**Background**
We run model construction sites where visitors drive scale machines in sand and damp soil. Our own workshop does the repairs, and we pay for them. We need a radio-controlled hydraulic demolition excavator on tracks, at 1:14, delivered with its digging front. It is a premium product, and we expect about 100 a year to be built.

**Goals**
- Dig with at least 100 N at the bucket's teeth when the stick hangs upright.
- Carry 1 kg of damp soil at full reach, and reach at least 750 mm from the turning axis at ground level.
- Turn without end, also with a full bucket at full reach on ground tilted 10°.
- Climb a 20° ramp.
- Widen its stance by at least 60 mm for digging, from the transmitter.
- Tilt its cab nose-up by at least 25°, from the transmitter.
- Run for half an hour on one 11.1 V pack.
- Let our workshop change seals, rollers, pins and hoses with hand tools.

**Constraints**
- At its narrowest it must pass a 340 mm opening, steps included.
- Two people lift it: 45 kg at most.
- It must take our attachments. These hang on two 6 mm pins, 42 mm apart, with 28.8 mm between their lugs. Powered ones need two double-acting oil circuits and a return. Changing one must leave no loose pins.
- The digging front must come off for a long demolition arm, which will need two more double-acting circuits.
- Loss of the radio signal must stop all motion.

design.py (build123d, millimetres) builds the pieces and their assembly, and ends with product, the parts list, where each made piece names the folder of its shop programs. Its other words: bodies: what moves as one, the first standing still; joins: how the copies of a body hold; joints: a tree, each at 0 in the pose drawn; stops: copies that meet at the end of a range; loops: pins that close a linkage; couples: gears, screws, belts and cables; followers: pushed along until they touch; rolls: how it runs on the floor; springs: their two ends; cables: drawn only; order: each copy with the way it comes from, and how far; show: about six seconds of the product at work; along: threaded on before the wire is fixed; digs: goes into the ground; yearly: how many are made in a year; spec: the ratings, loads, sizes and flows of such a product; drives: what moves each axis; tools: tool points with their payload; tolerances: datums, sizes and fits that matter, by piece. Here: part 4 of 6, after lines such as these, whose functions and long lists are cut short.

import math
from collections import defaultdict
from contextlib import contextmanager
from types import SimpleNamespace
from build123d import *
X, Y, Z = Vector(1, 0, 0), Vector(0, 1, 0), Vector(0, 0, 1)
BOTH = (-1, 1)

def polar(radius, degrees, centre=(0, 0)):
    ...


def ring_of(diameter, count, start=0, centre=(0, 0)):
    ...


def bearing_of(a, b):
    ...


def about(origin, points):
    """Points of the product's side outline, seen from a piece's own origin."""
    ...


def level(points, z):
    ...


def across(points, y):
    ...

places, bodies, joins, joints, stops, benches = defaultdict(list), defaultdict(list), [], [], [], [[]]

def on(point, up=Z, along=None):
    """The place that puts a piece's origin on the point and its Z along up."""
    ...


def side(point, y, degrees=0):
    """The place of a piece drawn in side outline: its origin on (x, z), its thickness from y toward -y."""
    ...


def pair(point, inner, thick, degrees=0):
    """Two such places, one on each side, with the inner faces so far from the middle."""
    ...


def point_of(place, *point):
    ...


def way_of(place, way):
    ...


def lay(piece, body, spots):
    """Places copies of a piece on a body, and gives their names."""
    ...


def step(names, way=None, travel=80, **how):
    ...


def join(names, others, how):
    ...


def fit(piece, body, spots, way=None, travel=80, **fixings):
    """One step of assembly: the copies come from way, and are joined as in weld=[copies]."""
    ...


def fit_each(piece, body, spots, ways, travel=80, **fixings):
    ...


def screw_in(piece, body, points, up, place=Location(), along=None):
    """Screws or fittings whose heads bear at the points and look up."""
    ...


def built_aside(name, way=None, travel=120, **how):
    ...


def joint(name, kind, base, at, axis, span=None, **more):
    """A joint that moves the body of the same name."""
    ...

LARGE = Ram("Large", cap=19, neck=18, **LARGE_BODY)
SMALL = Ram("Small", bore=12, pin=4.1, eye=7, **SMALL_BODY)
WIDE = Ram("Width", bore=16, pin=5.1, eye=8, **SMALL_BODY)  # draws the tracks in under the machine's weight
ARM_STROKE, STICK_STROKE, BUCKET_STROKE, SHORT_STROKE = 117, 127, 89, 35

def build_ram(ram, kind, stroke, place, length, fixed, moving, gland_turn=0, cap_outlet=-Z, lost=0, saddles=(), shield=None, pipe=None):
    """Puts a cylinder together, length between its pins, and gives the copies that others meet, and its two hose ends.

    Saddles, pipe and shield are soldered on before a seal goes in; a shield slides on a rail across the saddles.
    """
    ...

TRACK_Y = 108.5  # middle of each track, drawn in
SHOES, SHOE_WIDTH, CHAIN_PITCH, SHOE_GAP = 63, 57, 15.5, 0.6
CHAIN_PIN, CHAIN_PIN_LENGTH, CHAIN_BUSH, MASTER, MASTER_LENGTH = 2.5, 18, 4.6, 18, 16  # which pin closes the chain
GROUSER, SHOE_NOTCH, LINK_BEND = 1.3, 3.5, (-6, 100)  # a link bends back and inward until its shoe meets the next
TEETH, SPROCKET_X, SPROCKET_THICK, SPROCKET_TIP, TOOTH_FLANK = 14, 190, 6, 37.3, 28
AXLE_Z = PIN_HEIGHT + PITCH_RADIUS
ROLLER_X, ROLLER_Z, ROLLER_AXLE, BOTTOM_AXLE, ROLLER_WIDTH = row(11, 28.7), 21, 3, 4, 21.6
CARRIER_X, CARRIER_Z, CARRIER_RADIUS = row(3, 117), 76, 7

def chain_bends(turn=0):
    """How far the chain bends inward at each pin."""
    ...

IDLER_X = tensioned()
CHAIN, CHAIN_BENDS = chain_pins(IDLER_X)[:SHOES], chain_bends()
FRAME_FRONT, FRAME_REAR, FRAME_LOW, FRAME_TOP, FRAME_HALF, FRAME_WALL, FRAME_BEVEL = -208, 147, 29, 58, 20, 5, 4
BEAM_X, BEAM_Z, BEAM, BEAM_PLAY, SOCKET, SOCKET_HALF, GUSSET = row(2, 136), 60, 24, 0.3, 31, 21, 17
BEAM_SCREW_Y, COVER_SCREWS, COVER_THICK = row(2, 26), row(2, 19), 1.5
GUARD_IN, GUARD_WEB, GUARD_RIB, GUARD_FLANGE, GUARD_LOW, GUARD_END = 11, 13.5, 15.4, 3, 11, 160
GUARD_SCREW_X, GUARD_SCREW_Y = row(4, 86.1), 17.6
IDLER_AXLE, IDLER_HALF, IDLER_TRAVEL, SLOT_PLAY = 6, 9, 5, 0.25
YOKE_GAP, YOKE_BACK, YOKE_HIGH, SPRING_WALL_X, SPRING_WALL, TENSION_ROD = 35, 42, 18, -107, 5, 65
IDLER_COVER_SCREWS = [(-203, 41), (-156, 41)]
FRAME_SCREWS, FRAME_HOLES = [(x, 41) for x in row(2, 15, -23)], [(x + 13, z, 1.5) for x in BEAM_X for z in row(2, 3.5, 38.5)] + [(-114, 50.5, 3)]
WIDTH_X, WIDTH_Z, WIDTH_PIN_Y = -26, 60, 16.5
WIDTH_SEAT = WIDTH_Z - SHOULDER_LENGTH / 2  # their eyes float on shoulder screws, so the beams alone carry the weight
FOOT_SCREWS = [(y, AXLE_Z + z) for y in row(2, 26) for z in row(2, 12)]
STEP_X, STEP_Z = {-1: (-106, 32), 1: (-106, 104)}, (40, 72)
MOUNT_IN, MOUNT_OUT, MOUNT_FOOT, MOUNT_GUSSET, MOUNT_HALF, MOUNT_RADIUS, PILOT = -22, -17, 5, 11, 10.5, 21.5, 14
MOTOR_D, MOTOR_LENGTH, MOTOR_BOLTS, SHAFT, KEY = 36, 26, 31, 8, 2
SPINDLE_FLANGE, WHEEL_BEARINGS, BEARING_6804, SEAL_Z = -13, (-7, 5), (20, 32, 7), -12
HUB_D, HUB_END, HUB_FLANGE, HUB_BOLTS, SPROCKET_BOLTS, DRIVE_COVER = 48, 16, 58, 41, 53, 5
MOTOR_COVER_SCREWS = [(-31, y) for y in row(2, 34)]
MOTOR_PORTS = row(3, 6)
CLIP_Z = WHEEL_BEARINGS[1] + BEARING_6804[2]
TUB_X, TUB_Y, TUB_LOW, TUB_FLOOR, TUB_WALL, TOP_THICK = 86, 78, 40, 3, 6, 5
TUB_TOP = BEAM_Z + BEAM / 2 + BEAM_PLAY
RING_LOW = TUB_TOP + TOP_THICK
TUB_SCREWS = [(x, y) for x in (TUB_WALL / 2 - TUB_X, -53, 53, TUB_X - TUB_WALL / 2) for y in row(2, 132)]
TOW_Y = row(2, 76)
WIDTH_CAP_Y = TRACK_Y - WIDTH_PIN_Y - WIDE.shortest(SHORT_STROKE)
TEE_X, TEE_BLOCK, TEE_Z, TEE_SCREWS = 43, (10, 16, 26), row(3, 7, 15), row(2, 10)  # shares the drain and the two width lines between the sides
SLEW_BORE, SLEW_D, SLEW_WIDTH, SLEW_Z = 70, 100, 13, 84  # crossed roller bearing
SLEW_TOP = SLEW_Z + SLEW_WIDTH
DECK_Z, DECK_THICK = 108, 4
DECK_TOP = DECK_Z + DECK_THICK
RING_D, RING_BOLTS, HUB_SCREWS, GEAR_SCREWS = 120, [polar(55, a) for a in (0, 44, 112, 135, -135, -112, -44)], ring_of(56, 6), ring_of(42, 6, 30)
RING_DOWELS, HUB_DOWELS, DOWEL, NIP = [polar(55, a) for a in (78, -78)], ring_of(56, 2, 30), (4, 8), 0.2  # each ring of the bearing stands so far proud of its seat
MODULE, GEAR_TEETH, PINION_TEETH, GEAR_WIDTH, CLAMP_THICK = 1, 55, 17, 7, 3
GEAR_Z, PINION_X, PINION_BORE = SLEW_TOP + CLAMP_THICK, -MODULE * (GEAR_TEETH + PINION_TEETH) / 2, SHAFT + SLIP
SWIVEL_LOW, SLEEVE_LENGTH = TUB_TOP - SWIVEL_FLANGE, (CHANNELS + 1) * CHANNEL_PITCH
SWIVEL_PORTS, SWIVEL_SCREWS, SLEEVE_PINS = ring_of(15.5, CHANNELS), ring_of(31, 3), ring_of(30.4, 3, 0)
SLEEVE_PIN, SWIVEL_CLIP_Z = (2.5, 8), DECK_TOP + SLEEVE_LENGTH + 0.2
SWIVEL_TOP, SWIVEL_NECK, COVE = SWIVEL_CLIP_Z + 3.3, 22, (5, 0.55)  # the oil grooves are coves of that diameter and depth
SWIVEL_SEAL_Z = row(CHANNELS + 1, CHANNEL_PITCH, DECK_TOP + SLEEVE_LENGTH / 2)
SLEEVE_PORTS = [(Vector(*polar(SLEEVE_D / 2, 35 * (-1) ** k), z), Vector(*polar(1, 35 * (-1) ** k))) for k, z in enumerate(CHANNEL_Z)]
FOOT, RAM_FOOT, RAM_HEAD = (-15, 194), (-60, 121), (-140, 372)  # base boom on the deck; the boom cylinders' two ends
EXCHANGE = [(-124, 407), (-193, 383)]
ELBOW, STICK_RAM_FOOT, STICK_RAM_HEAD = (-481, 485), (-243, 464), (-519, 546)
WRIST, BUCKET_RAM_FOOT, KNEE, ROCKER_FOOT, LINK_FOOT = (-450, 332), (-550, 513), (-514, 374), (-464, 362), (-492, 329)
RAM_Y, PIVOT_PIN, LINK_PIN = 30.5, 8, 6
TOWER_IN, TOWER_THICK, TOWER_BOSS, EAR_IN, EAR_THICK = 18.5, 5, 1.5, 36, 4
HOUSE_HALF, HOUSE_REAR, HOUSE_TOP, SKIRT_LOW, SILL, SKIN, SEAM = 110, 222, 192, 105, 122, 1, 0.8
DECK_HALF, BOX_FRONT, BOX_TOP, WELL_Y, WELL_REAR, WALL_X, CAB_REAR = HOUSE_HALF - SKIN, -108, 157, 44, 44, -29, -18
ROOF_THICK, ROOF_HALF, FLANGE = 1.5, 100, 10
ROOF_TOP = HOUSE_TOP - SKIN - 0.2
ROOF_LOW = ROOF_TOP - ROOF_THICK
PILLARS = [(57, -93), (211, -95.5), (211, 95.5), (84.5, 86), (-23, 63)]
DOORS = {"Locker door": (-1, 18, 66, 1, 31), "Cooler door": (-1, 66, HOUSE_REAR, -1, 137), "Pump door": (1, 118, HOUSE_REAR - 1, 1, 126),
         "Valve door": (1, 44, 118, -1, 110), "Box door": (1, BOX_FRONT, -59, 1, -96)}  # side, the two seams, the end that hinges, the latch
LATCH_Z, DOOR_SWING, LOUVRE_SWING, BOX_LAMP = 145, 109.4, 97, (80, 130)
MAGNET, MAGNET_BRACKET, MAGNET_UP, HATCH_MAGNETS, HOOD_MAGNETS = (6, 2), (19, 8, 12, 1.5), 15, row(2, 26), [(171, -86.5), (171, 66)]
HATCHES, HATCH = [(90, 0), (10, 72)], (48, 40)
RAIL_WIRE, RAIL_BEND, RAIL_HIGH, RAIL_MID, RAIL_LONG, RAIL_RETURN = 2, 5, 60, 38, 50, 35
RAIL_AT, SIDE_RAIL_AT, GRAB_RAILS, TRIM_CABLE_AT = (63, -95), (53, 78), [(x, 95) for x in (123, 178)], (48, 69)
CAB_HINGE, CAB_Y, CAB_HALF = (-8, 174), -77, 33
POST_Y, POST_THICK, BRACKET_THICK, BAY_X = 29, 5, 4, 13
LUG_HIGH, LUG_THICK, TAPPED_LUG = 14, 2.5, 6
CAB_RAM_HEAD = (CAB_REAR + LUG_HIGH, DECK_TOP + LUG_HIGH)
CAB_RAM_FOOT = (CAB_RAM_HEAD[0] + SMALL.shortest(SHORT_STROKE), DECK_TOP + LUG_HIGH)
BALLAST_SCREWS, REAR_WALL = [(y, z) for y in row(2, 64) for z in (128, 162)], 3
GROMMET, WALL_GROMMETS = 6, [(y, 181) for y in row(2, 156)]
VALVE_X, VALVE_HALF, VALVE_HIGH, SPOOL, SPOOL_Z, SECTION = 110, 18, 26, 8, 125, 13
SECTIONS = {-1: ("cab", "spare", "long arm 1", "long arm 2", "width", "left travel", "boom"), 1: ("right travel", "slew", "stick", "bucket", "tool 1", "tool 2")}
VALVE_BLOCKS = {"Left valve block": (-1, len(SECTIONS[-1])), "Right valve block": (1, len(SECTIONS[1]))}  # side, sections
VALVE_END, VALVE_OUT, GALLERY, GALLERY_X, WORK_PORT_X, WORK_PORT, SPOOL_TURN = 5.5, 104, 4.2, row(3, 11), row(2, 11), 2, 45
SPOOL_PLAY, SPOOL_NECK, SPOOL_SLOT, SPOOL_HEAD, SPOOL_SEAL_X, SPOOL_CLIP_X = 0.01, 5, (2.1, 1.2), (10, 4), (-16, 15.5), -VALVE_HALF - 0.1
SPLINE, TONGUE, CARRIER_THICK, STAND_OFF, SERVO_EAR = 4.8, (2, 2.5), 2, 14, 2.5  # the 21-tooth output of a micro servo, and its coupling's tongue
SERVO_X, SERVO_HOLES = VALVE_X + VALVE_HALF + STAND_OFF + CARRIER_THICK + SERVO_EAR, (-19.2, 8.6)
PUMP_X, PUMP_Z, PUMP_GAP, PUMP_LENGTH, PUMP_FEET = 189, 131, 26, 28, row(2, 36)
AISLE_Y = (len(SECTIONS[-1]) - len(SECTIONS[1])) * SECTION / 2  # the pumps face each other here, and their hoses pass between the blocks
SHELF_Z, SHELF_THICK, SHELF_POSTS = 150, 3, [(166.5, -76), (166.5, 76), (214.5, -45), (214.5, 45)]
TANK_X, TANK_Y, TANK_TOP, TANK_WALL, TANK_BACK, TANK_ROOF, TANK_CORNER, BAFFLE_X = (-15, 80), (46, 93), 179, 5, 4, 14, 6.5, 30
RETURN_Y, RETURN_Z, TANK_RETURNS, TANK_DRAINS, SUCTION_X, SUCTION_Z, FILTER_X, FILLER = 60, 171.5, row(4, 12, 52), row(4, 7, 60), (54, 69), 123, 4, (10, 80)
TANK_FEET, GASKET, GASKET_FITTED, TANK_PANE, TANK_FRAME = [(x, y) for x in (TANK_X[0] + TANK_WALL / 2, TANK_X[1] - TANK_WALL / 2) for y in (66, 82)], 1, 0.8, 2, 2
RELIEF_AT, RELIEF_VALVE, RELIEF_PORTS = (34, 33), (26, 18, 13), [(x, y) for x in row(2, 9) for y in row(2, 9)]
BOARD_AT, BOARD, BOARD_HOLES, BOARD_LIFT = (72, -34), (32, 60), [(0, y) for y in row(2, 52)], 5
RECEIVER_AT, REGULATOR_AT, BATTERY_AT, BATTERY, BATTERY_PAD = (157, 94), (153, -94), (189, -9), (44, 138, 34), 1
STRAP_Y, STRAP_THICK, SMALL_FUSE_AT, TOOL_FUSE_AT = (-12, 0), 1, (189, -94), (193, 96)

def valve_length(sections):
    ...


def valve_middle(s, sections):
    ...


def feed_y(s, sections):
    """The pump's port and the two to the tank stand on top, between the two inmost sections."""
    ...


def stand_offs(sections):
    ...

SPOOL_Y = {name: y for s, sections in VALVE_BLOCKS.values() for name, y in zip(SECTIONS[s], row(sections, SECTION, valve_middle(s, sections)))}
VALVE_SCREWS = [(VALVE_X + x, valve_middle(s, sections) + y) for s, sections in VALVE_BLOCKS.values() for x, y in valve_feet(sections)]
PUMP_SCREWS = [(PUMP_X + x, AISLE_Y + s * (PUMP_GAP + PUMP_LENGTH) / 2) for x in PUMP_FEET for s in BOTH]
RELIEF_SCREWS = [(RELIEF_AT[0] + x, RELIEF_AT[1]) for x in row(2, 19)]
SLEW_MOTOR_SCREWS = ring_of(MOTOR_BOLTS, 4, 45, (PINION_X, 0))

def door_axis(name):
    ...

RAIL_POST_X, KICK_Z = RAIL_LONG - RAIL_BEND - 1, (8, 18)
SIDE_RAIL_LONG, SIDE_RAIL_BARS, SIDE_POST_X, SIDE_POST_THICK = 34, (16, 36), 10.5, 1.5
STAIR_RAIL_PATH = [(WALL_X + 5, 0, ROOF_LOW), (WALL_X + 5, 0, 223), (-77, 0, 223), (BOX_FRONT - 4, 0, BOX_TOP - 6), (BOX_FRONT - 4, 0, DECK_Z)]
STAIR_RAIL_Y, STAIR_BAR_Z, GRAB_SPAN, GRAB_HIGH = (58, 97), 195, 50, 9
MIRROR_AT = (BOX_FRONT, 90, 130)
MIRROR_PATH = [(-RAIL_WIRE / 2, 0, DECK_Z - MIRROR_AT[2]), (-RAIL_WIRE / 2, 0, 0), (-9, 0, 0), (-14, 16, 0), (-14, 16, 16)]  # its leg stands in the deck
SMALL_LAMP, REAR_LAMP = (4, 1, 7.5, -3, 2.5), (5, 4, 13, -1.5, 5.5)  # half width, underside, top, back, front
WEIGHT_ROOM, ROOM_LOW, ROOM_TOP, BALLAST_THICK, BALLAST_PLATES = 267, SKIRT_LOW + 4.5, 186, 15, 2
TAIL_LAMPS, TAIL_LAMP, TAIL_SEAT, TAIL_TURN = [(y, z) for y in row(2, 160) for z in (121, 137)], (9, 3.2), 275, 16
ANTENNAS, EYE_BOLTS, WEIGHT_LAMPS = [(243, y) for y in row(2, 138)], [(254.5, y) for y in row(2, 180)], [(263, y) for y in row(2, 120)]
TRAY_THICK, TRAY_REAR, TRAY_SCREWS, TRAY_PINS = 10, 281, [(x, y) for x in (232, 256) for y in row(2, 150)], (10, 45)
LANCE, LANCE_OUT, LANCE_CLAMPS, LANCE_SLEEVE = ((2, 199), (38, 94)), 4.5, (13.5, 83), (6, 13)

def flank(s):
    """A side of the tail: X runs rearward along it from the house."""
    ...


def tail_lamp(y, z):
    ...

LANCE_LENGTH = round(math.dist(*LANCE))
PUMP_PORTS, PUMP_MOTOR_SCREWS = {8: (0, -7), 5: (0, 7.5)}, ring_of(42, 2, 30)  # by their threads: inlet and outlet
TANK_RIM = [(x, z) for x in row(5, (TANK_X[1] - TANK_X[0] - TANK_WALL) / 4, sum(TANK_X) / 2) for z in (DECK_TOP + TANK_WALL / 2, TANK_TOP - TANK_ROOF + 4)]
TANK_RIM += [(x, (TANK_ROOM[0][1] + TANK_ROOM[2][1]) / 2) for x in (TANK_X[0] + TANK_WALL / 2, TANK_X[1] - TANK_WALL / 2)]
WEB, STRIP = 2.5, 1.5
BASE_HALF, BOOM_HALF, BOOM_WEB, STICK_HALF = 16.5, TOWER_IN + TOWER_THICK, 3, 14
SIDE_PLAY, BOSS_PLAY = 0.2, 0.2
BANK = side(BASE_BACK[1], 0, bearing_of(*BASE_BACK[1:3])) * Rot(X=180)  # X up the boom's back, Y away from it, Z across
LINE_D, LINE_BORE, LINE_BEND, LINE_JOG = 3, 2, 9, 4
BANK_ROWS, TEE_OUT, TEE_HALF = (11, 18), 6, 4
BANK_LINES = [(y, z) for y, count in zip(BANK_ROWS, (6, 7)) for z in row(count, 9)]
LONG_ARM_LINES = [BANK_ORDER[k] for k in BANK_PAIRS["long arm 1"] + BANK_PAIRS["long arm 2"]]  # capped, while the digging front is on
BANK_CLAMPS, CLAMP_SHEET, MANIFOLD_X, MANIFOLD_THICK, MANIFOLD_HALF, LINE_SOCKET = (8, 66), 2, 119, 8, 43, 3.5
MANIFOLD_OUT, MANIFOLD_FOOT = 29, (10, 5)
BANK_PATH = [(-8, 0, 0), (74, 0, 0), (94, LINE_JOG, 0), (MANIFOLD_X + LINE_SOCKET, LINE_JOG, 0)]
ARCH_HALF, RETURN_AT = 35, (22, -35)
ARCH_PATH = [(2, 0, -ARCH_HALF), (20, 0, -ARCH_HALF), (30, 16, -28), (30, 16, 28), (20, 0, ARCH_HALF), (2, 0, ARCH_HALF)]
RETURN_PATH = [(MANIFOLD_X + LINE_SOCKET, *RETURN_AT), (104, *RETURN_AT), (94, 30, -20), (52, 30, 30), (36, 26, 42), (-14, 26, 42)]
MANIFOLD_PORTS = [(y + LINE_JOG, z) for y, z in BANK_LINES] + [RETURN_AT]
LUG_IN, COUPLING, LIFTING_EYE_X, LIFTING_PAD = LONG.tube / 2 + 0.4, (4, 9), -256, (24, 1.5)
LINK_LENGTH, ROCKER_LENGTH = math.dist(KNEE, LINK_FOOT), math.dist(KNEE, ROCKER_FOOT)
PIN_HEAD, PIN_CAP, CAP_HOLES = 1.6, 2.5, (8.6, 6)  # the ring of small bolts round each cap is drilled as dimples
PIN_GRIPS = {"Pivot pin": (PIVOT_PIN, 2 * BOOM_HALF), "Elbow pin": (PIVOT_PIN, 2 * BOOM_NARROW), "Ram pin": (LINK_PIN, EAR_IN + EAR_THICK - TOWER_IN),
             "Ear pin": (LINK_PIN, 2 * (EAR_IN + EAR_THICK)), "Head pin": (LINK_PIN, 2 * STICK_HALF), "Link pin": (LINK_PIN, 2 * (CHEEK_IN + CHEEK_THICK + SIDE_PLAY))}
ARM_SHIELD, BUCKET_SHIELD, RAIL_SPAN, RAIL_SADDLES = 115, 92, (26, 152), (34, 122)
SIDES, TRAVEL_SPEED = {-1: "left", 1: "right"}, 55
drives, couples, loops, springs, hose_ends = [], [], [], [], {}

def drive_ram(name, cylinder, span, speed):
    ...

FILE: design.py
def build_track_frame(s):
    body, mid = f"{SIDES[s]} width", Pos(0, s * TRACK_Y, 0)
    tension, idler = f"{SIDES[s]} tension", f"{SIDES[s]} idler"
    axle = lambda x, z, y=0: mid * on((x, y, z), Y)

    def rollers(piece, xs, z):
        names = [f"{SIDES[s]} {piece.lower()} {k + 1}" for k in range(len(xs))]
        for name, x in zip(names, xs):
            joint(name, "hinge", body, (x, s * TRACK_Y, z), Y)
        return [lay(piece, name, axle(x, z))[0] for name, x in zip(names, xs)]

    frame = fit("Track frame", body, mid)
    for x in STEP_X[s]:
        tread = lambda z: mid * on((x, s * FRAME_HALF, z), Z, X * s)
        fit("Step", body, tread(STEP_Z[0]), Y * s, solder=frame)
        post = fit("Step post", body, mid * on((x - s * 1.5, s * FRAME_HALF, 0), X * s, Y * s), Y * s, solder=frame)
        fit("Step", body, tread(STEP_Z[1]), Z, solder=post)
    step(rollers("Carrier roller", CARRIER_X, CARRIER_Z), Z, 30)
    fit("Roller axle", body, [axle(x, CARRIER_Z, -15) for x in CARRIER_X], Y, 40, press=frame)
    with built_aside(f"{tension}er", -X):
        yoke = fit("Idler yoke", tension, mid * Pos(IDLER_X, 0, AXLE_Z))
        fit("Tension rod", tension, mid * on((IDLER_X + YOKE_GAP + TENSION_ROD, 0, AXLE_Z), X), X, glue=yoke)  # thread lock
        fit("Spring guide", tension, mid * on((IDLER_X + YOKE_BACK, 0, AXLE_Z), X), X)
        spring = fit("Tension spring", body, mid * on((IDLER_X + YOKE_BACK, 0, AXLE_Z), X), X)
    nut = lay("Tension nut", tension, mid * on((SPRING_WALL_X + SPRING_WALL, 0, AXLE_Z), X))
    step(nut, path=[[13.2, 0, 0], [0, 0, -40]])
    with built_aside(f"{idler} with bushes", -X):
        wheel = fit("Idler", idler, axle(IDLER_X, AXLE_Z))
        fit_each("Idler bush", idler, [axle(IDLER_X, AXLE_Z, y) for y in (-IDLER_HALF, IDLER_HALF - 6)], (-Y, Y), 20, press=wheel)
    pin = fit("Idler axle", tension, axle(IDLER_X, AXLE_Z, 0.2 - FRAME_HALF), Y, 50)  # the covers keep it in
    for t, spot in zip(BOTH, pair((0, 0), FRAME_HALF, 1)):
        fit("Idler cover", body, mid * spot, Y * t, 20)
        screw_in("Screw M1.6x5", body, across(IDLER_COVER_SCREWS, t * (FRAME_HALF + 1)), Y * t, mid)
    screw_in("Screw M1.6x3", body, across(FRAME_SCREWS, s * FRAME_HALF), Y * s, mid)
    with built_aside(f"{SIDES[s]} rollers", -Z, 40):
        guard = fit("Roller guard", body, mid)
        fit("Bottom axle", body, [axle(x, ROLLER_Z) for x in ROLLER_X], -Y, 20, press=guard)
        step(rollers("Bottom roller", ROLLER_X, ROLLER_Z), -Y, 40)
        fit("Roller guard", body, mid * Rot(Z=180), -Y, 20)
    screw_in("Screw M2x8", body, [(x, t * GUARD_SCREW_Y, FRAME_LOW - GUARD_FLANGE) for x in GUARD_SCREW_X for t in BOTH], -Z, mid)
    joint(tension, "slide", body, (IDLER_X, s * TRACK_Y, AXLE_Z), X, [0, IDLER_TRAVEL])
    joint(idler, "hinge", tension, (IDLER_X, s * TRACK_Y, AXLE_Z), Y)
    stops.extend({"joint": tension, "at": at, "between": [part[0], frame[0]]} for at, part in ((0, nut), (IDLER_TRAVEL, pin)))
    springs.append({"copy": spring[0], "from": [tension, [IDLER_X + YOKE_BACK, s * TRACK_Y, AXLE_Z]], "to": [body, [SPRING_WALL_X, s * TRACK_Y, AXLE_Z]]})


def build_final_drive(s):
    body, wheel, out = f"{SIDES[s]} width", f"{SIDES[s]} travel", Y * s
    place = on((SPROCKET_X, s * TRACK_Y, AXLE_Z), out, X)
    at = lambda z: place * Pos(0, 0, z)
    fit("Motor mount", body, place, X)
    for screw, thick, t in (("Sunk screw M3x10", MOUNT_FOOT, 1), ("Screw M3x16", MOUNT_GUSSET, -1)):
        screw_in(screw, body, [(FRAME_REAR + thick, s * (TRACK_Y + y), z) for y, z in FOOT_SCREWS if y * t > 0], X)
    motor = lay("Travel motor", body, at(MOUNT_IN)) + lay("Travel motor shaft", wheel, at(MOUNT_IN))
    step(motor, -out)
    fit("Spindle", body, place, out)
    screw_in("Sunk screw M3x14", body, level(ring_of(MOTOR_BOLTS, 4, 45), SPINDLE_FLANGE), Z, place)
    fit("Motor cover", body, at(MOUNT_IN), -out)
    screw_in("Screw M2x10", body, level(MOTOR_COVER_SCREWS, MOUNT_OUT), Z, place)
    with built_aside(f"{SIDES[s]} hub", out):
        hub = fit("Hub", wheel, place)
        for z, way in zip(WHEEL_BEARINGS, (-out, out)):
            outer = lay("Hub bearing outer ring", wheel, at(z))
            step(outer + lay("Hub bearing inner ring", body, at(z)), way, 30)
            join(outer, hub, "press")
        fit("Hub seal", wheel, at(SEAL_Z), -out, 20, press=hub)
        fit("Sprocket", wheel, at(-SPROCKET_THICK / 2), out, 30)
        screw_in("Screw M2x10", wheel, level(ring_of(SPROCKET_BOLTS, 7), SPROCKET_THICK / 2), Z, place)
    fit("Hub circlip", body, at(CLIP_Z), out, 20)
    fit("Drive cover", wheel, at(HUB_END), out, 20)
    screw_in("Screw M2x6", wheel, level(ring_of(HUB_BOLTS, 12), HUB_END + 3), Z, place)
    joint(wheel, "hinge", body, place.position, Y)
    drives.append({"joint": wheel, "by": motor, "rated": 5, "peak": 6, "speed": TRAVEL_SPEED})
    hose_ends[wheel] = [(body, point_of(place, -MOTOR_D / 2 - 4, y, MOUNT_IN + 6 - MOTOR_LENGTH), -X) for y in MOTOR_PORTS]


def build_chain(s):
    """The links are laid round the wheels and pinned with a hand press. A spring pin closes the chain, and a punch drives it out again.

    Each link hinges on the one before it, and the first on its bush in a gap of the sprocket.
    """
    links, shoes, pins = [f"{SIDES[s]} link {k + 1}" for k in range(SHOES)], [], []
    at = lambda k, y=0: (CHAIN[k][0], s * TRACK_Y + y, CHAIN[k][1])
    for k, link in enumerate(links):
        c, n = polar(1, bearing_of(CHAIN[k], CHAIN[(k + 1) % SHOES]))
        shoes += fit("Track shoe", link, on(at(k), (-n, 0, c), (c, 0, n)), Vector(n, 0, -c), 15)
        name, length = ("Master pin", MASTER_LENGTH) if k == MASTER else ("Track pin", CHAIN_PIN_LENGTH)
        pins += lay(name, link, on(at(k, -length / 2), Y))
        join(pins[-1:], shoes[-1:], "press")
    for names in (pins[:MASTER] + pins[MASTER + 1:], [pins[MASTER]]):
        step(names, Y * s, 45)
    joint(links[0], "hinge", f"{SIDES[s]} travel", at(1), -Y, [0, 40], limp=True)
    for k in range(1, SHOES):
        joint(links[k], "hinge", links[k - 1], at(k), -Y, [round(end - CHAIN_BENDS[k], 1) for end in LINK_BEND], limp=True)
    loops.append({"between": [links[-1], links[0]], "at": list(at(0)), "axis": list(Y)})


def crawl(pitches, steps=3):
    """The first link stays on the sprocket."""
    for k in range(1, pitches * steps + 1):
        turn = k * 360 / TEETH / steps
        bends = {f"link {n + 1}": round(bend - drawn, 4) + 0.0 for n, (bend, drawn) in enumerate(zip(chain_bends(turn), CHAIN_BENDS))} | {"link 1": 0, "width": 0}
        yield {"move": {"roll": round(math.radians(turn) * SPROCKET_TIP, 4), **{f"{side_name} {name}": bend for side_name in SIDES.values() for name, bend in bends.items()}},
               "seconds": round(turn / k / TRAVEL_SPEED, 2), "steady": True}


fit("Centre frame", "undercarriage", Location())
tee_block = Pos(TEE_X, 0, TUB_LOW + TUB_FLOOR)
with built_aside("tee block", Z, 40):
    fit("Tee block", "undercarriage", tee_block)
    for way, out in ((-X, TEE_BLOCK[0] / 2), (-Y, TEE_BLOCK[1] / 2), (Y, TEE_BLOCK[1] / 2)):
        screw_in("Nipple M3", "undercarriage", [way * out + Z * z for z in TEE_Z], way, tee_block)
screw_in("Screw M2x6", "undercarriage", [(TEE_X, y, TUB_LOW) for y in TEE_SCREWS], -Z)

for s, name in SIDES.items():
    body, place = f"{name} width", on((WIDTH_X, s * WIDTH_CAP_Y, WIDTH_Z), Y * s, X)
    with built_aside(f"{name} track frame", Y * s, 180):
        build_track_frame(s)
        build_final_drive(s)
        outer = s * (TRACK_Y + SOCKET_HALF)
        fit("Beam", body, [on((x, outer, BEAM_Z), Z * t, X * s * t) for x, t in zip(BEAM_X, BOTH)], -Y * s, 60)  # one is turned over, so the two tongues bear on opposite walls
        fit("Beam cover", body, [on((x, outer, BEAM_Z), Y * s, X) for x in BEAM_X], Y * s, 20)
        screw_in("Screw M2x6", body, [(x + u, outer + s * COVER_THICK, BEAM_Z + v) for x in BEAM_X for u in COVER_SCREWS for v in COVER_SCREWS], Y * s)
        screw_in("Screw M3x8", body, [(x, s * TRACK_Y + y, BEAM_Z + SOCKET / 2) for x in BEAM_X for y in BEAM_SCREW_Y], Z)
    with built_aside(f"{name} width cylinder", Z, 60):
        ram = build_ram(WIDE, "Width", SHORT_STROKE, place, WIDE.shortest(SHORT_STROKE), "undercarriage", body)
    for carrier, y in (("undercarriage", WIDTH_CAP_Y), (body, TRACK_Y - WIDTH_PIN_Y)):
        screw_in("Shoulder screw 5", carrier, [(WIDTH_X, s * y, WIDTH_SEAT)], Z)
    joint(body, "slide", "undercarriage", (BEAM_X[0], 0, BEAM_Z), Y * s, [0, SHORT_STROKE])
    hose_ends[body] = ram.hoses
    drive_ram(body, ram, [0, SHORT_STROKE], 8)

with built_aside("slewing ring", Z):
    top_plate = fit("Top plate", "undercarriage", Pos(0, 0, TUB_TOP))
    fit("Towing eye", "undercarriage", [side((-TUB_X - 4, RING_LOW), y + 2) for y in TOW_Y], -X, 30, weld=top_plate)
    with built_aside("slew hub with dowels", Z):
        hub = fit("Slew hub", "undercarriage", Location())
        fit("Dowel", "undercarriage", [Pos(*p, RING_LOW - DOWEL[1] / 2) for p in HUB_DOWELS], -Z, 10, press=hub)
    screw_in("Screw M4x12", "undercarriage", level(HUB_SCREWS, TUB_TOP), -Z)
    with built_aside("slew ring with dowels", Z):
        ring = fit("Slew ring", "slew", Location())
        fit("Dowel", "slew", [Pos(*p, DECK_Z - NIP - DOWEL[1] / 2) for p in RING_DOWELS], Z, 10, press=ring)
    step(lay("Slew bearing inner ring", "undercarriage", Pos(0, 0, SLEW_Z)) + lay("Slew bearing outer ring", "slew", Pos(0, 0, SLEW_Z)), Z)
    fit("Slew clamp", "undercarriage", Pos(0, 0, SLEW_TOP), Z)
    slew_gear = fit("Slew gear", "undercarriage", Pos(0, 0, GEAR_Z), Z)
    screw_in("Sunk screw M3x16", "undercarriage", level(GEAR_SCREWS, GEAR_Z + GEAR_WIDTH), Z)
    fit("Slew spacer", "slew", Pos(0, 0, SLEW_TOP), Z)
    fit("Swivel spindle", "undercarriage", Location(), -Z, 110)
    screw_in("Screw M3x8", "undercarriage", level(SWIVEL_SCREWS, SWIVEL_LOW), -Z)
    screw_in("Nipple M4", "undercarriage", level(SWIVEL_PORTS, SWIVEL_LOW), -Z)
    screw_in("Plug M4", "undercarriage", level(SWIVEL_PORTS, SWIVEL_TOP), Z)
screw_in("Screw M3x10", "undercarriage", level(TUB_SCREWS, RING_LOW), Z)
for s in BOTH:
    build_chain(s)
joint("slew", "hinge", "undercarriage", (0, 0, SLEW_Z), Z)

# ---------------------------------------------------------------- assembly: upper body

UP, HERE = "slew", Location()


def upright(x):
    """The place of a plate drawn in (y, z), its thickness from x toward the rear."""
    return on((x, 0, 0), X, Y)


def tilt_lugs(body, point, degrees, way, carrier):
    """A fork for one eye of the cab's cylinder: a plain lug on the left, and a tapped one."""
    half = SMALL.eye / 2 + SIDE_PLAY
    fit("Tilt lug", body, side(point, CAB_Y - half, degrees), way, weld=carrier)
    fit("Tapped tilt lug", body, side(point, CAB_Y + half + TAPPED_LUG, degrees), way, weld=carrier)


def tilt_pin(body, point):
    screw_in("Shoulder screw 4", body, [(point[0], CAB_Y + SMALL.eye / 2 + SIDE_PLAY, point[1])], -Y)


def magnet_place(point, out, up, thick=MAGNET[1]):
    """Of a bracket whose magnet's face lies on the point and looks out."""
    return on(Vector(point) - out * (thick + MAGNET_BRACKET[-1]), out, up.cross(out))


def lamp(body, place, carrier, name="Work lamp", size=SMALL_LAMP):
    names = lay(name, body, place) + lay(name + " lens", body, place)
    step(names, way_of(place, Z), 3)
    join(names[:1], carrier, "glue")
    return body, point_of(place, size[3], 0, size[1] + 2), way_of(place, -X)


with built_aside("deck", Z):
    deck = fit("Deck", UP, Pos(0, 0, DECK_Z))
    towers = fit("Boom tower", UP, pair(FOOT, TOWER_IN, TOWER_THICK), Z, weld=deck)
    for s, tower, place in zip(BOTH, towers, pair(RAM_FOOT, TOWER_IN + TOWER_THICK, TOWER_BOSS)):
        fit("Tower boss", UP, place, Y * s, 10, weld=[tower])
    fit("Ram lug", UP, pair(RAM_FOOT, EAR_IN, EAR_THICK), Z, weld=deck)
    fit("Cab bracket", UP, [Pos(0, CAB_Y, 0) * spot for spot in pair(CAB_HINGE, POST_Y - POST_THICK / 2 - SIDE_PLAY - BRACKET_THICK, BRACKET_THICK)], Z, weld=deck)
    tilt_lugs(UP, CAB_RAM_FOOT, 0, Z, deck)
    fit("Rear wall", UP, upright(HOUSE_REAR - REAR_WALL), Z, weld=deck)
    door_catches = {name: magnet_place((front + 8 if end > 0 else rear - 8, s * DECK_HALF, DECK_TOP + MAGNET_UP), Y * s, Z) for name, (s, front, rear, end, _) in DOORS.items()}
    door_brackets = dict(zip(DOORS, fit("Magnet bracket", UP, list(door_catches.values()), Z, weld=deck)))
    fit("Roof pillar", UP, [Pos(*p, DECK_TOP) for p in PILLARS], Z, weld=deck)
    fit("Shelf pillar", UP, [Pos(*p, DECK_TOP) for p in SHELF_POSTS], Z, weld=deck)
    well = fit("Well wall", UP, side((0, 0), WELL_Y + SKIN), Z, weld=deck)
    tool_box = fit("Tool box", UP, side((0, 0), DECK_HALF), Z, weld=deck + well)
    skirts = {-1: fit("Left skirt", UP, side((0, 0), -DECK_HALF), -Y, weld=deck), 1: fit("Right skirt", UP, side((0, 0), HOUSE_HALF), Y, weld=deck)}
    fit("Bay wall", UP, side((0, 0), -WELL_Y), Z, weld=deck + skirts[-1])
    fit("Tank panel", UP, HERE, Y, weld=skirts[1] + tool_box)
    mirror_arm = fit("Mirror arm", UP, Pos(*MIRROR_AT), Z, 20, solder=deck + tool_box)
    for name in DOORS:
        fit("Door collar", UP, Pos(*door_axis(name), DECK_TOP), Z, solder=deck + skirts[DOORS[name][0]])
        fit("Door pin", UP, Pos(*door_axis(name), DECK_Z), Z, press=deck)
    fit("Wall grommet", UP, [on((HOUSE_REAR - REAR_WALL, y, z), X) for y, z in WALL_GROMMETS], -X, 6)
    slew_face = Pos(PINION_X, 0, DECK_TOP) * Rot(X=180)
    slew_motor = lay("Slew motor", UP, slew_face) + lay("Slew motor shaft", "slew pinion", slew_face)
    step(slew_motor, Z)
    screw_in("Sunk screw M3x10", UP, level(SLEW_MOTOR_SCREWS, DECK_Z), -Z)
    pinion = fit("Slew pinion", "slew pinion", Pos(PINION_X, 0, GEAR_Z + 0.5), -Z, 20, glue=slew_motor[1:])
    with built_aside("counterweight", X):
        shell = fit("Counterweight", UP, HERE)
        lance_way = (Vector(LANCE[1][0], 0, LANCE[1][1]) - Vector(LANCE[0][0], 0, LANCE[0][1])).normalized()
        lance_at = flank(-1) * on((LANCE[0][0], -LANCE_OUT, LANCE[0][1]), lance_way, -Y.cross(lance_way))
        clamps = fit("Lance clamp", UP, [lance_at * Pos(0, 0, z) for z in LANCE_CLAMPS], -Y, solder=shell)
        lance = fit("Lance", UP, lance_at, way_of(lance_at, -Z), 120, solder=clamps)
        fit_each("Lance sleeve", UP, [lance_at * Pos(0, 0, z) for z in (0, LANCE_LENGTH - 8 - LANCE_SLEEVE[1])], [way_of(lance_at, Z * s) for s in BOTH], 25, solder=lance)
        with built_aside("tray", -Z):
            tray = fit("Tray", UP, Pos(0, 0, SKIRT_LOW - TRAY_THICK))
            fit("Bumper", UP, HERE, X, weld=tray)
            for s in BOTH:
                fit("Tray pin", UP, [flank(s) * on((x, 0, SKIRT_LOW - TRAY_THICK / 2), Y * s) for x in TRAY_PINS], way_of(flank(s), Y * s), 10, glue=tray)
        screw_in("Sunk screw M3x14", UP, level(TRAY_SCREWS, SKIRT_LOW - TRAY_THICK), -Z)
        screw_in("Eye bolt", UP, level(EYE_BOLTS, HOUSE_TOP), Z, along=X)
        fit("Antenna", UP, [Pos(*p, HOUSE_TOP) for p in ANTENNAS], Z, glue=shell)
        fit("Tail LED", UP, [on((TAIL_SEAT - 6, y, z), X) for y, z in TAIL_LAMPS], X, glue=shell)
        fit("Tail lens", UP, [tail_lamp(y, z) for y, z in TAIL_LAMPS], X, glue=shell)
        weight_lamps = [lamp(UP, Pos(*p, HOUSE_TOP), shell, "Rear lamp", REAR_LAMP) for p in WEIGHT_LAMPS]
        fit_each("Ballast plate", UP, [upright(HOUSE_REAR + k * BALLAST_THICK) for k in reversed(range(BALLAST_PLATES))], [-X] * BALLAST_PLATES)
    screw_in("Screw M4x40", UP, [(HOUSE_REAR - REAR_WALL, y, z) for y, z in BALLAST_SCREWS], -X)
    for name, (s, sections) in VALVE_BLOCKS.items():
        valve, face, top = Pos(VALVE_X, valve_middle(s, sections), 0), VALVE_HALF + STAND_OFF, DECK_TOP + VALVE_HIGH
        on_spool = lambda section, x=0: on((VALVE_X + x, SPOOL_Y[section], SPOOL_Z), X, Y + Z)
        with built_aside(name.lower() + " with servos", Z):
            fit(name, UP, valve)
            for section in SECTIONS[s]:
                body = f"{section} spool"
                with built_aside(body + " with seals", X, 45):
                    fit("Spool", body, on_spool(section))
                    for seal, x in zip(("Spool seal", "Spool tip seal"), reversed(SPOOL_SEAL_X)):
                        fit(seal, body, on_spool(section, x), -X, 40)
                fit("Spool clip", body, on((VALVE_X + SPOOL_CLIP_X - 0.05, SPOOL_Y[section], SPOOL_Z), -X, -Z), Z, 12)
            for end in BOTH:
                screw_in("Plug M5", UP, [(x, end * valve_length(sections) / 2, SPOOL_Z) for x in GALLERY_X], Y * end, valve)
            for section in SECTIONS[s]:
                screw_in("Plug M5" if section == "spare" else "Nipple M5", UP, [(VALVE_X + x, SPOOL_Y[section], top) for x in WORK_PORT_X], Z, along=Y)
            screw_in("Check valve", UP, [(GALLERY_X[1], feed_y(s, sections), top)], Z, valve, Y)
            screw_in("Return nipple", UP, [(x, feed_y(s, sections), top) for x in GALLERY_X[::2]], Z, valve, Y)
            fit("Stand-off", UP, [valve * on((VALVE_HALF, y, z), X) for y, z in stand_offs(sections)], X, 20)
            with built_aside(f"{SIDES[s]} servos", X, 30):
                fit(f"{SIDES[s].title()} servo carrier", UP, valve * upright(face))
                for section in SECTIONS[s]:
                    body, place = f"{section} spool", on((SERVO_X, SPOOL_Y[section], SPOOL_Z), -X, -Z)
                    servo = lay("Servo", UP, place) + lay("Servo spline", body, place)
                    step(servo, X, 25)
                    screw_in("Screw M2x5", UP, [(x, 0, 0) for x in SERVO_HOLES], -Z, place)
                    fit("Servo coupling", body, on_spool(section, VALVE_HALF + SPOOL_HEAD[1]), -X, 10, press=servo[1:])
                    joint(body, "hinge", UP, (VALVE_X, SPOOL_Y[section], SPOOL_Z), X, [-SPOOL_TURN, SPOOL_TURN])
                    drives.append({"joint": body, "by": servo, "rated": 0.06, "peak": 0.18, "speed": 500})
            screw_in("Screw M2.5x20", UP, [(face + CARRIER_THICK, y, z) for y, z in stand_offs(sections)], X, valve)
    with built_aside("tank", Z):
        fit("Tank base", UP, HERE)
        step(lay("Oil filter", UP, on((FILTER_X, RETURN_Y, TANK_TOP - TANK_ROOF), -Z)), path=[[0, 0, -5], [0, 50, 0]])
        for x, way in zip(TANK_X, (-X, X)):
            screw_in("Plug M5", UP, [(x, RETURN_Y, RETURN_Z)], way)
        screw_in("Plug M6", UP, [(FILTER_X, RETURN_Y, TANK_TOP)], Z)
        tank_returns = [on((x, RETURN_Y, TANK_TOP), Z, X - Y) for x in TANK_RETURNS]
        fit("Banjo M5", UP, tank_returns, Z, 20)
        screw_in("Nipple M3", UP, [(x, TANK_Y[0], RETURN_Z) for x in TANK_DRAINS], -Y)
        screw_in("Nipple M8", UP, [(x, TANK_Y[0], SUCTION_Z) for x in SUCTION_X], -Y, along=X)
        screw_in("Breather", UP, [(*FILLER, TANK_TOP)], Z)
        pane = TANK_Y[1] + GASKET_FITTED
        for name, y in (("Tank seal", pane), ("Tank window", pane + TANK_PANE), ("Tank lid", pane + TANK_PANE + TANK_FRAME)):
            fit(name, UP, side((0, 0), y), Y, 20)
        screw_in("Screw M2x10", UP, across(TANK_RIM, y), Y)
    screw_in("Screw M2.5x8", UP, level(VALVE_SCREWS + TANK_FEET, DECK_Z), -Z)
screw_in("Sunk screw M4x12", UP, level(RING_BOLTS, DECK_TOP), Z)
with built_aside("swivel sleeve", Z):
    swivel = fit("Swivel sleeve", UP, HERE)
    for z in SWIVEL_SEAL_Z:
        fit("Swivel seal", UP, Pos(0, 0, z), Z, 50)
    fit("Sleeve pin", UP, [Pos(*p, DECK_Z + 0.5) for p in SLEEVE_PINS], -Z, 10, press=swivel)
    fit_each("Nipple M3", UP, [on(port, out) for port, out in SLEEVE_PORTS], [out for _, out in SLEEVE_PORTS], 10)
fit("Swivel circlip", "undercarriage", Pos(0, 0, SWIVEL_CLIP_Z), Z, 20)
joint("slew pinion", "hinge", UP, (PINION_X, 0, GEAR_Z), Z)
couples.append({"follows": "slew pinion", "drive": UP, "ratio": GEAR_TEETH / PINION_TEETH, "between": pinion + slew_gear})
drives.append({"joint": UP, "by": slew_motor, "rated": 16, "peak": 19, "speed": 36})

relief = Pos(*RELIEF_AT, DECK_TOP)
with built_aside("slew relief valve", Z):
    fit("Relief valve", UP, relief)
    screw_in("Nipple M3", UP, level(RELIEF_PORTS, RELIEF_VALVE[2]), Z, relief)
screw_in("Screw M3x16", UP, level(RELIEF_SCREWS, DECK_TOP + RELIEF_VALVE[2]), Z)

pumps, pump_ports = {}, {}
for s, name in SIDES.items():
    body, pumps[s] = f"{name} pump", on((PUMP_X, AISLE_Y + s * (PUMP_GAP / 2 + PUMP_LENGTH), PUMP_Z), -Y * s, X * s)
    with built_aside(body + " with motor", Z):
        pump = lay("Pump", UP, pumps[s]) + lay("Pump shaft", body, pumps[s])
        step(pump)
        motor = lay("Pump motor stator", UP, pumps[s]) + lay("Pump motor rotor", body, pumps[s])
        step(motor, Y * s, 30)
        screw_in("Screw M3x6", UP, level(PUMP_MOTOR_SCREWS, -2), -Z, pumps[s])
        for d, port in PUMP_PORTS.items():
            pump_ports[s, d] = pumps[s] * on((*port, PUMP_LENGTH), Z, -X * s)
            fit(f"Banjo M{d}", UP, pump_ports[s, d], -Y * s, 20)
    joint(body, "hinge", UP, pumps[s].position, Y)
    drives.append({"joint": body, "by": motor, "rated": 0.2, "peak": 0.35, "speed": 20000})
screw_in("Screw M3x6", UP, level(PUMP_SCREWS, DECK_TOP + 3), Z)

board_holes = about([-v for v in BOARD_AT], BOARD_HOLES)
fit("Board spacer", UP, [Pos(*p, DECK_TOP) for p in board_holes], Z)
fit("Light board", UP, Pos(*BOARD_AT, DECK_TOP + BOARD_LIFT), Z)
screw_in("Screw M3x10", UP, level(board_holes, DECK_TOP + BOARD_LIFT + 1.6), Z)
SHELF_TOP = SHELF_Z + SHELF_THICK
shelf = lay("Shelf", UP, Pos(0, 0, SHELF_Z))
step(shelf, path=[[0, 0, 3], [-4, 0, 0], [0, 0, 60]])
screw_in("Sunk screw M3x8", UP, level(SHELF_POSTS, SHELF_TOP), Z)
for name, point in (("Receiver", RECEIVER_AT), ("Regulator", REGULATOR_AT), ("Small fuse holder", SMALL_FUSE_AT), ("Tool fuse holder", TOOL_FUSE_AT)):
    fit(name, UP, Pos(*point, SHELF_TOP), Z, glue=shelf)
fit("Speed controller", UP, [Pos(148, s * 50, SHELF_TOP) for s in BOTH], Z, glue=shelf)
fit("Display", UP, Pos(148, -10, SHELF_TOP), Z, glue=shelf)
fit("Main switch", UP, Pos(148, 17, SHELF_TOP), Z, glue=shelf)
fit("Fuse holder", UP, Pos(190, 74, SHELF_TOP), Z, glue=shelf)
pad = fit("Battery pad", UP, Pos(*BATTERY_AT, SHELF_TOP), Z, glue=shelf)
battery = fit("Battery", UP, Pos(*BATTERY_AT, SHELF_TOP + BATTERY_PAD), Z, rests=pad)
strap = lay("Battery strap", UP, Pos(BATTERY_AT[0], 0, SHELF_Z))
step(strap, in_place="threaded")
join(strap, battery, "tie")

with built_aside("roof", Z, 150):
    roof = fit("Roof", UP, Pos(0, 0, ROOF_LOW))
    hatch_catches = [magnet_place((x + u, y, ROOF_TOP), Z, -X * math.copysign(1, u), ROOF_THICK) for x, y in HATCHES for u in HATCH_MAGNETS]
    hatch_brackets = fit("Magnet bracket", UP, hatch_catches, -Z, 10, weld=roof)
    place = Pos(*RAIL_AT, ROOF_LOW)
    rail = fit("Rail", UP, place, Z, solder=roof)
    post = fit("Rail post", UP, place * Pos(RAIL_POST_X, 0, 0), Z, 5, solder=roof)
    mid_rail = fit("Mid rail", UP, place, (X - Y).normalized(), solder=rail + post)
    fit("Upper rail post", UP, place * Pos(RAIL_POST_X, 0, RAIL_MID + RAIL_WIRE / 2), -Y, solder=rail + mid_rail)
    fit("Kick plate", UP, place * side((0, 0), SKIN / 2), -Y, solder=rail + post)
    place = Pos(*SIDE_RAIL_AT, ROOF_LOW)
    rail = fit("Side rail", UP, place, Z, solder=roof)
    fit("Side mid rail", UP, [place * on((RAIL_WIRE / 2, 0, z), X) for z in SIDE_RAIL_BARS], Y, solder=rail)
    fit("Gusset post", UP, place * side((SIDE_RAIL_LONG, 0), SIDE_POST_THICK / 2), Y, solder=rail + roof)
    for y in STAIR_RAIL_Y:
        rail = fit("Stair rail", UP, Pos(0, y, 0), Z, solder=roof)  # its foot only plugs into the deck, so the roof lifts off
        fit("Stair bar", UP, on((STAIR_RAIL_PATH[0][0] - RAIL_WIRE / 2, y, STAIR_BAR_Z), -X, Z), Y, 10, solder=rail)
    fit("Grab rail", UP, [Pos(*point, ROOF_LOW) for point in GRAB_RAILS], Z, solder=roof)
    for place, bracket in zip(hatch_catches, hatch_brackets):
        fit("Hatch magnet", UP, place * Pos(0, 0, MAGNET_BRACKET[-1]), Z, 10, glue=[bracket])
screw_in("Screw M3x6", UP, level(PILLARS, ROOF_TOP), Z)
fit("Air cleaner", UP, Pos(90, -66, ROOF_TOP), Z, glue=roof)
fit("Oil cooler", UP, Pos(WALL_X - 12, 78, BOX_TOP), Z, glue=tool_box)
fit("Mirror", UP, Pos(*MIRROR_AT) * Pos(*MIRROR_PATH[-1]), Z, glue=mirror_arm)
box_lamp = lamp(UP, on((BOX_FRONT, *BOX_LAMP), -X, -Z), tool_box)

# ---------------------------------------------------------------- assembly: front

BOOM, STICK, BUCKET, CAB = "boom", "stick", "bucket", "cab"


def spot(point, y=0):
    return Vector(point[0], y, point[1])


def pin_in(name, body, point, head=1, middle=0, path=None, cap_way=None):
    """A pin whose head lies toward that side, with its cap and screw on the other. In a narrow place these come in along cap_way."""
    grip, out = PIN_GRIPS[name][1], Y * head
    pin = lay(name, body, on(spot(point, middle + head * grip / 2), out))
    step(pin, path=path) if path else step(pin, out, grip + 1)
    for piece, past, travel in (("Pin cap", 0, 4), ("Sunk screw M3x8", PIN_CAP, 20)):
        names = lay(piece, body, on(spot(point, middle - head * (grip / 2 + past)), -out))
        step(names, path=[list(-out * travel), cap_way]) if cap_way else step(names, -out, travel)


def boss_in(name, body, point, length, webs):
    return fit(name, body, side(point, length / 2), -Y, length + 5, weld=webs)


def head_bosses(body, point, webs):
    """Two bosses that leave room for a cylinder's eye between them."""
    inner = LARGE.eye / 2 + SIDE_PLAY
    for s, web, place in zip(BOTH, webs, pair(point, inner, STICK_HALF - inner)):
        fit("Head boss", body, place, Y * s, 15, weld=[web])


def bush_in(name, body, point, length, boss):
    fit_each(name, body, pair(point, length / 2 - 10, 10), (-Y, Y), 12, press=boss)


def quick_coupling(body, place, capped=False):
    names = lay("Quick coupling", body, place) + lay("Coupling cap" if capped else "Quick coupling socket", body, place)
    if capped:
        step(names[:1], way_of(place, Z), 20)
        join(names[1:], names[:1], "press")
    step(names[capped:], way_of(place, Z), 20)


def ram_place(cap, eye, y, ports):
    """A cylinder between two pins; its ports look to the left of that line (1) or to the right (-1)."""
    ux, uz = polar(1, bearing_of(cap, eye))
    return on(spot(cap, y), (ux, 0, uz), (-uz * ports, 0, ux * ports))


def swung(point, pivot, degrees):
    return polar(math.dist(point, pivot), bearing_of(pivot, point) + degrees, pivot)


def knee_at(degrees):
    """Where rocker and link meet when the bucket is curled so far."""
    foot = swung(LINK_FOOT, WRIST, degrees)
    span = math.dist(ROCKER_FOOT, foot)
    spread = math.degrees(math.acos((ROCKER_LENGTH ** 2 + span ** 2 - LINK_LENGTH ** 2) / (2 * ROCKER_LENGTH * span)))
    return polar(ROCKER_LENGTH, bearing_of(ROCKER_FOOT, foot) - spread, ROCKER_FOOT)


def ends_of(cylinder):
    """The least and the most between its pins."""
    least = cylinder.ram.shortest(cylinder.stroke)
    return least, least + cylinder.stroke - cylinder.lost


def hang_ram(name, cylinder, carrier, moved, speed):
    """A cylinder swings on its carrier, and its rod's eye closes the loop. The oil behind the shut valve holds it."""
    place, rod, span = cylinder.place, f"{name} rod", [round(end - cylinder.length, 2) for end in ends_of(cylinder)]
    joint(f"{name} barrel", "hinge", carrier, place.position, Y)
    joint(rod, "slide", f"{name} barrel", place.position, way_of(place, Z), span)
    loops.append({"between": [rod, moved], "at": list(point_of(place, 0, 0, cylinder.length)), "axis": list(Y)})
    drive_ram(rod, cylinder, span, speed)
    hose_ends[name] = cylinder.hoses


def ram_joint(name, base, at, axis, cylinder, bounds):
    """A hinge that a cylinder works: its range is what the stroke gives."""
    span = []
    for length in ends_of(cylinder):
        low, high = bounds
        for _ in range(20):
            middle = (low + high) / 2
            low, high = (middle, high) if RAM_LENGTH[name](middle) < length else (low, middle)
        span.append(round(middle, 1) + 0.0)
    joint(name, "hinge", base, at, axis, span)


def rod_out(name, degrees):
    """How far a cylinder moves to turn its hinge so far."""
    return round(RAM_LENGTH[name](degrees) - RAM_LENGTH[name](0), 1)


RAM_LENGTH = {BOOM: lambda a: math.dist(RAM_FOOT, swung(RAM_HEAD, FOOT, -a)), STICK: lambda a: math.dist(STICK_RAM_FOOT, swung(STICK_RAM_HEAD, ELBOW, a)),
              BUCKET: lambda a: math.dist(BUCKET_RAM_FOOT, knee_at(a)), CAB: lambda a: math.dist(CAB_RAM_FOOT, swung(CAB_RAM_HEAD, CAB_HINGE, -a))}

bank_across = lambda x: BANK * on((x, 0, 0), X, Y)
with built_aside("base boom", Vector(-0.4, 0, 1).normalized()):
    left_web, right_web = lay("Base web", BOOM, pair(FOOT, BASE_HALF - WEB, WEB))
    webs = [left_web, right_web]
    step([right_web])
    base_back = fit("Base back", BOOM, side(FOOT, BASE_HALF - WEB), -Y, weld=webs)
    base_belly = fit("Base belly", BOOM, side(FOOT, BASE_HALF - WEB), -Y, weld=webs)
    step([left_web], -Y)
    foot_boss = boss_in("Foot boss", BOOM, FOOT, 2 * (TOWER_IN - SIDE_PLAY), webs)
    for point in EXCHANGE:
        boss_in("Exchange boss", BOOM, point, 2 * (BOOM_HALF - BOOM_WEB - SIDE_PLAY), webs)
    boss_in("Ram boss", BOOM, RAM_HEAD, 2 * (RAM_Y - LARGE.eye / 2 - SIDE_PLAY), webs)
    for s, web in zip(BOTH, webs):
        fit(f"{SIDES[s].title()} ear", BOOM, side(RAM_HEAD, s * BASE_HALF), Y * s, weld=[web])
    bank_up, bank_off = way_of(BANK, X), way_of(BANK, Y)
    bank_clamps = fit("Bank clamp", BOOM, [bank_across(x) for x in BANK_CLAMPS], bank_off, weld=base_back)
    bank_lines = fit("Bank line", BOOM, [BANK * Pos(0, y, z) for y, z in BANK_LINES], bank_up, 140, solder=bank_clamps)
    for y in reversed(BANK_ROWS):
        line = lay("Cross line", BOOM, BANK * Pos(0, y, 0))
        step(line, path=[list(bank_up * 32), list(bank_off * 40)])
        join(line, bank_clamps[:1], "solder")
        for s, name in zip(BOTH, ("Line tee", "Line elbow")):
            fit(name, BOOM, BANK * on((ARCH_PATH[0][0], y, s * ARCH_HALF), X, Z * s), -bank_up, 10, solder=line)
    manifold_foot = fit("Manifold foot", BOOM, BANK * on((MANIFOLD_X, 0, 0), Y, X), bank_up, 30, weld=base_back)
    manifold = fit("Manifold", BOOM, bank_across(MANIFOLD_X), bank_up, 30, solder=manifold_foot)
    join(bank_lines, manifold, "solder")
    line = lay("Return line", BOOM, BANK)
    step(line, path=[list(bank_up * -4), list(bank_off * 40)])
    join(line, manifold, "solder")
    for tube, (x, y, z) in zip(bank_lines + line, [(BANK_PATH[0][0], *p) for p in BANK_LINES] + RETURN_PATH[-1:]):
        fit("Line coupling", BOOM, BANK * on((x - COUPLING[1] / 2, y, z), X), -bank_up, 10, solder=[tube])
    fit("Hose cage", BOOM, BANK * on((0, MANIFOLD_OUT, 0), Y, X), bank_off, 20, solder=manifold)
    fit_each("Manifold latch", BOOM, [BANK * Pos(MANIFOLD_X + 4, 16, z) for z in (-MANIFOLD_HALF - 2, MANIFOLD_HALF)], (-Y, Y), 20, solder=manifold)
    bush_in("Pivot bush", BOOM, FOOT, 2 * (TOWER_IN - SIDE_PLAY), foot_boss)
    for port in MANIFOLD_PORTS:
        quick_coupling(BOOM, bank_across(MANIFOLD_X) * Pos(*port, MANIFOLD_THICK), port in [(y + LINE_JOG, z) for y, z in LONG_ARM_LINES] + [RETURN_AT])
    fit("Magnetic connector", BOOM, bank_across(MANIFOLD_X + MANIFOLD_THICK) * Pos(5.5, 0, 0), bank_up, 20, glue=manifold)
    boom_rams = {}
    for s in BOTH:
        name, place = f"{SIDES[s]} boom", ram_place(RAM_HEAD, RAM_FOOT, s * RAM_Y, 1)
        with built_aside(f"{name} cylinder", way_of(place, Z), 30):
            boom_rams[s] = build_ram(LARGE, "Arm", ARM_STROKE, place, math.dist(RAM_HEAD, RAM_FOOT), f"{name} barrel", f"{name} rod", saddles=[place * Pos(0, 0, z) for z in RAIL_SADDLES], shield="Arm shield")
    pin_in("Ear pin", BOOM, RAM_HEAD)
pin_in("Pivot pin", UP, FOOT, head=-1, cap_way=[0, 100, 100])
for s in reversed(BOTH):
    way_in = [[0, 28, 0], [-15, 0, 12], [0, 60, 0]] if s > 0 else [[0, 23, 0], [-40, 0, 0]]
    pin_in("Ram pin", UP, RAM_FOOT, 1, s * (TOWER_IN + EAR_IN + EAR_THICK) / 2, way_in)
    hang_ram(f"{SIDES[s]} boom", boom_rams[s], BOOM, UP, 25)
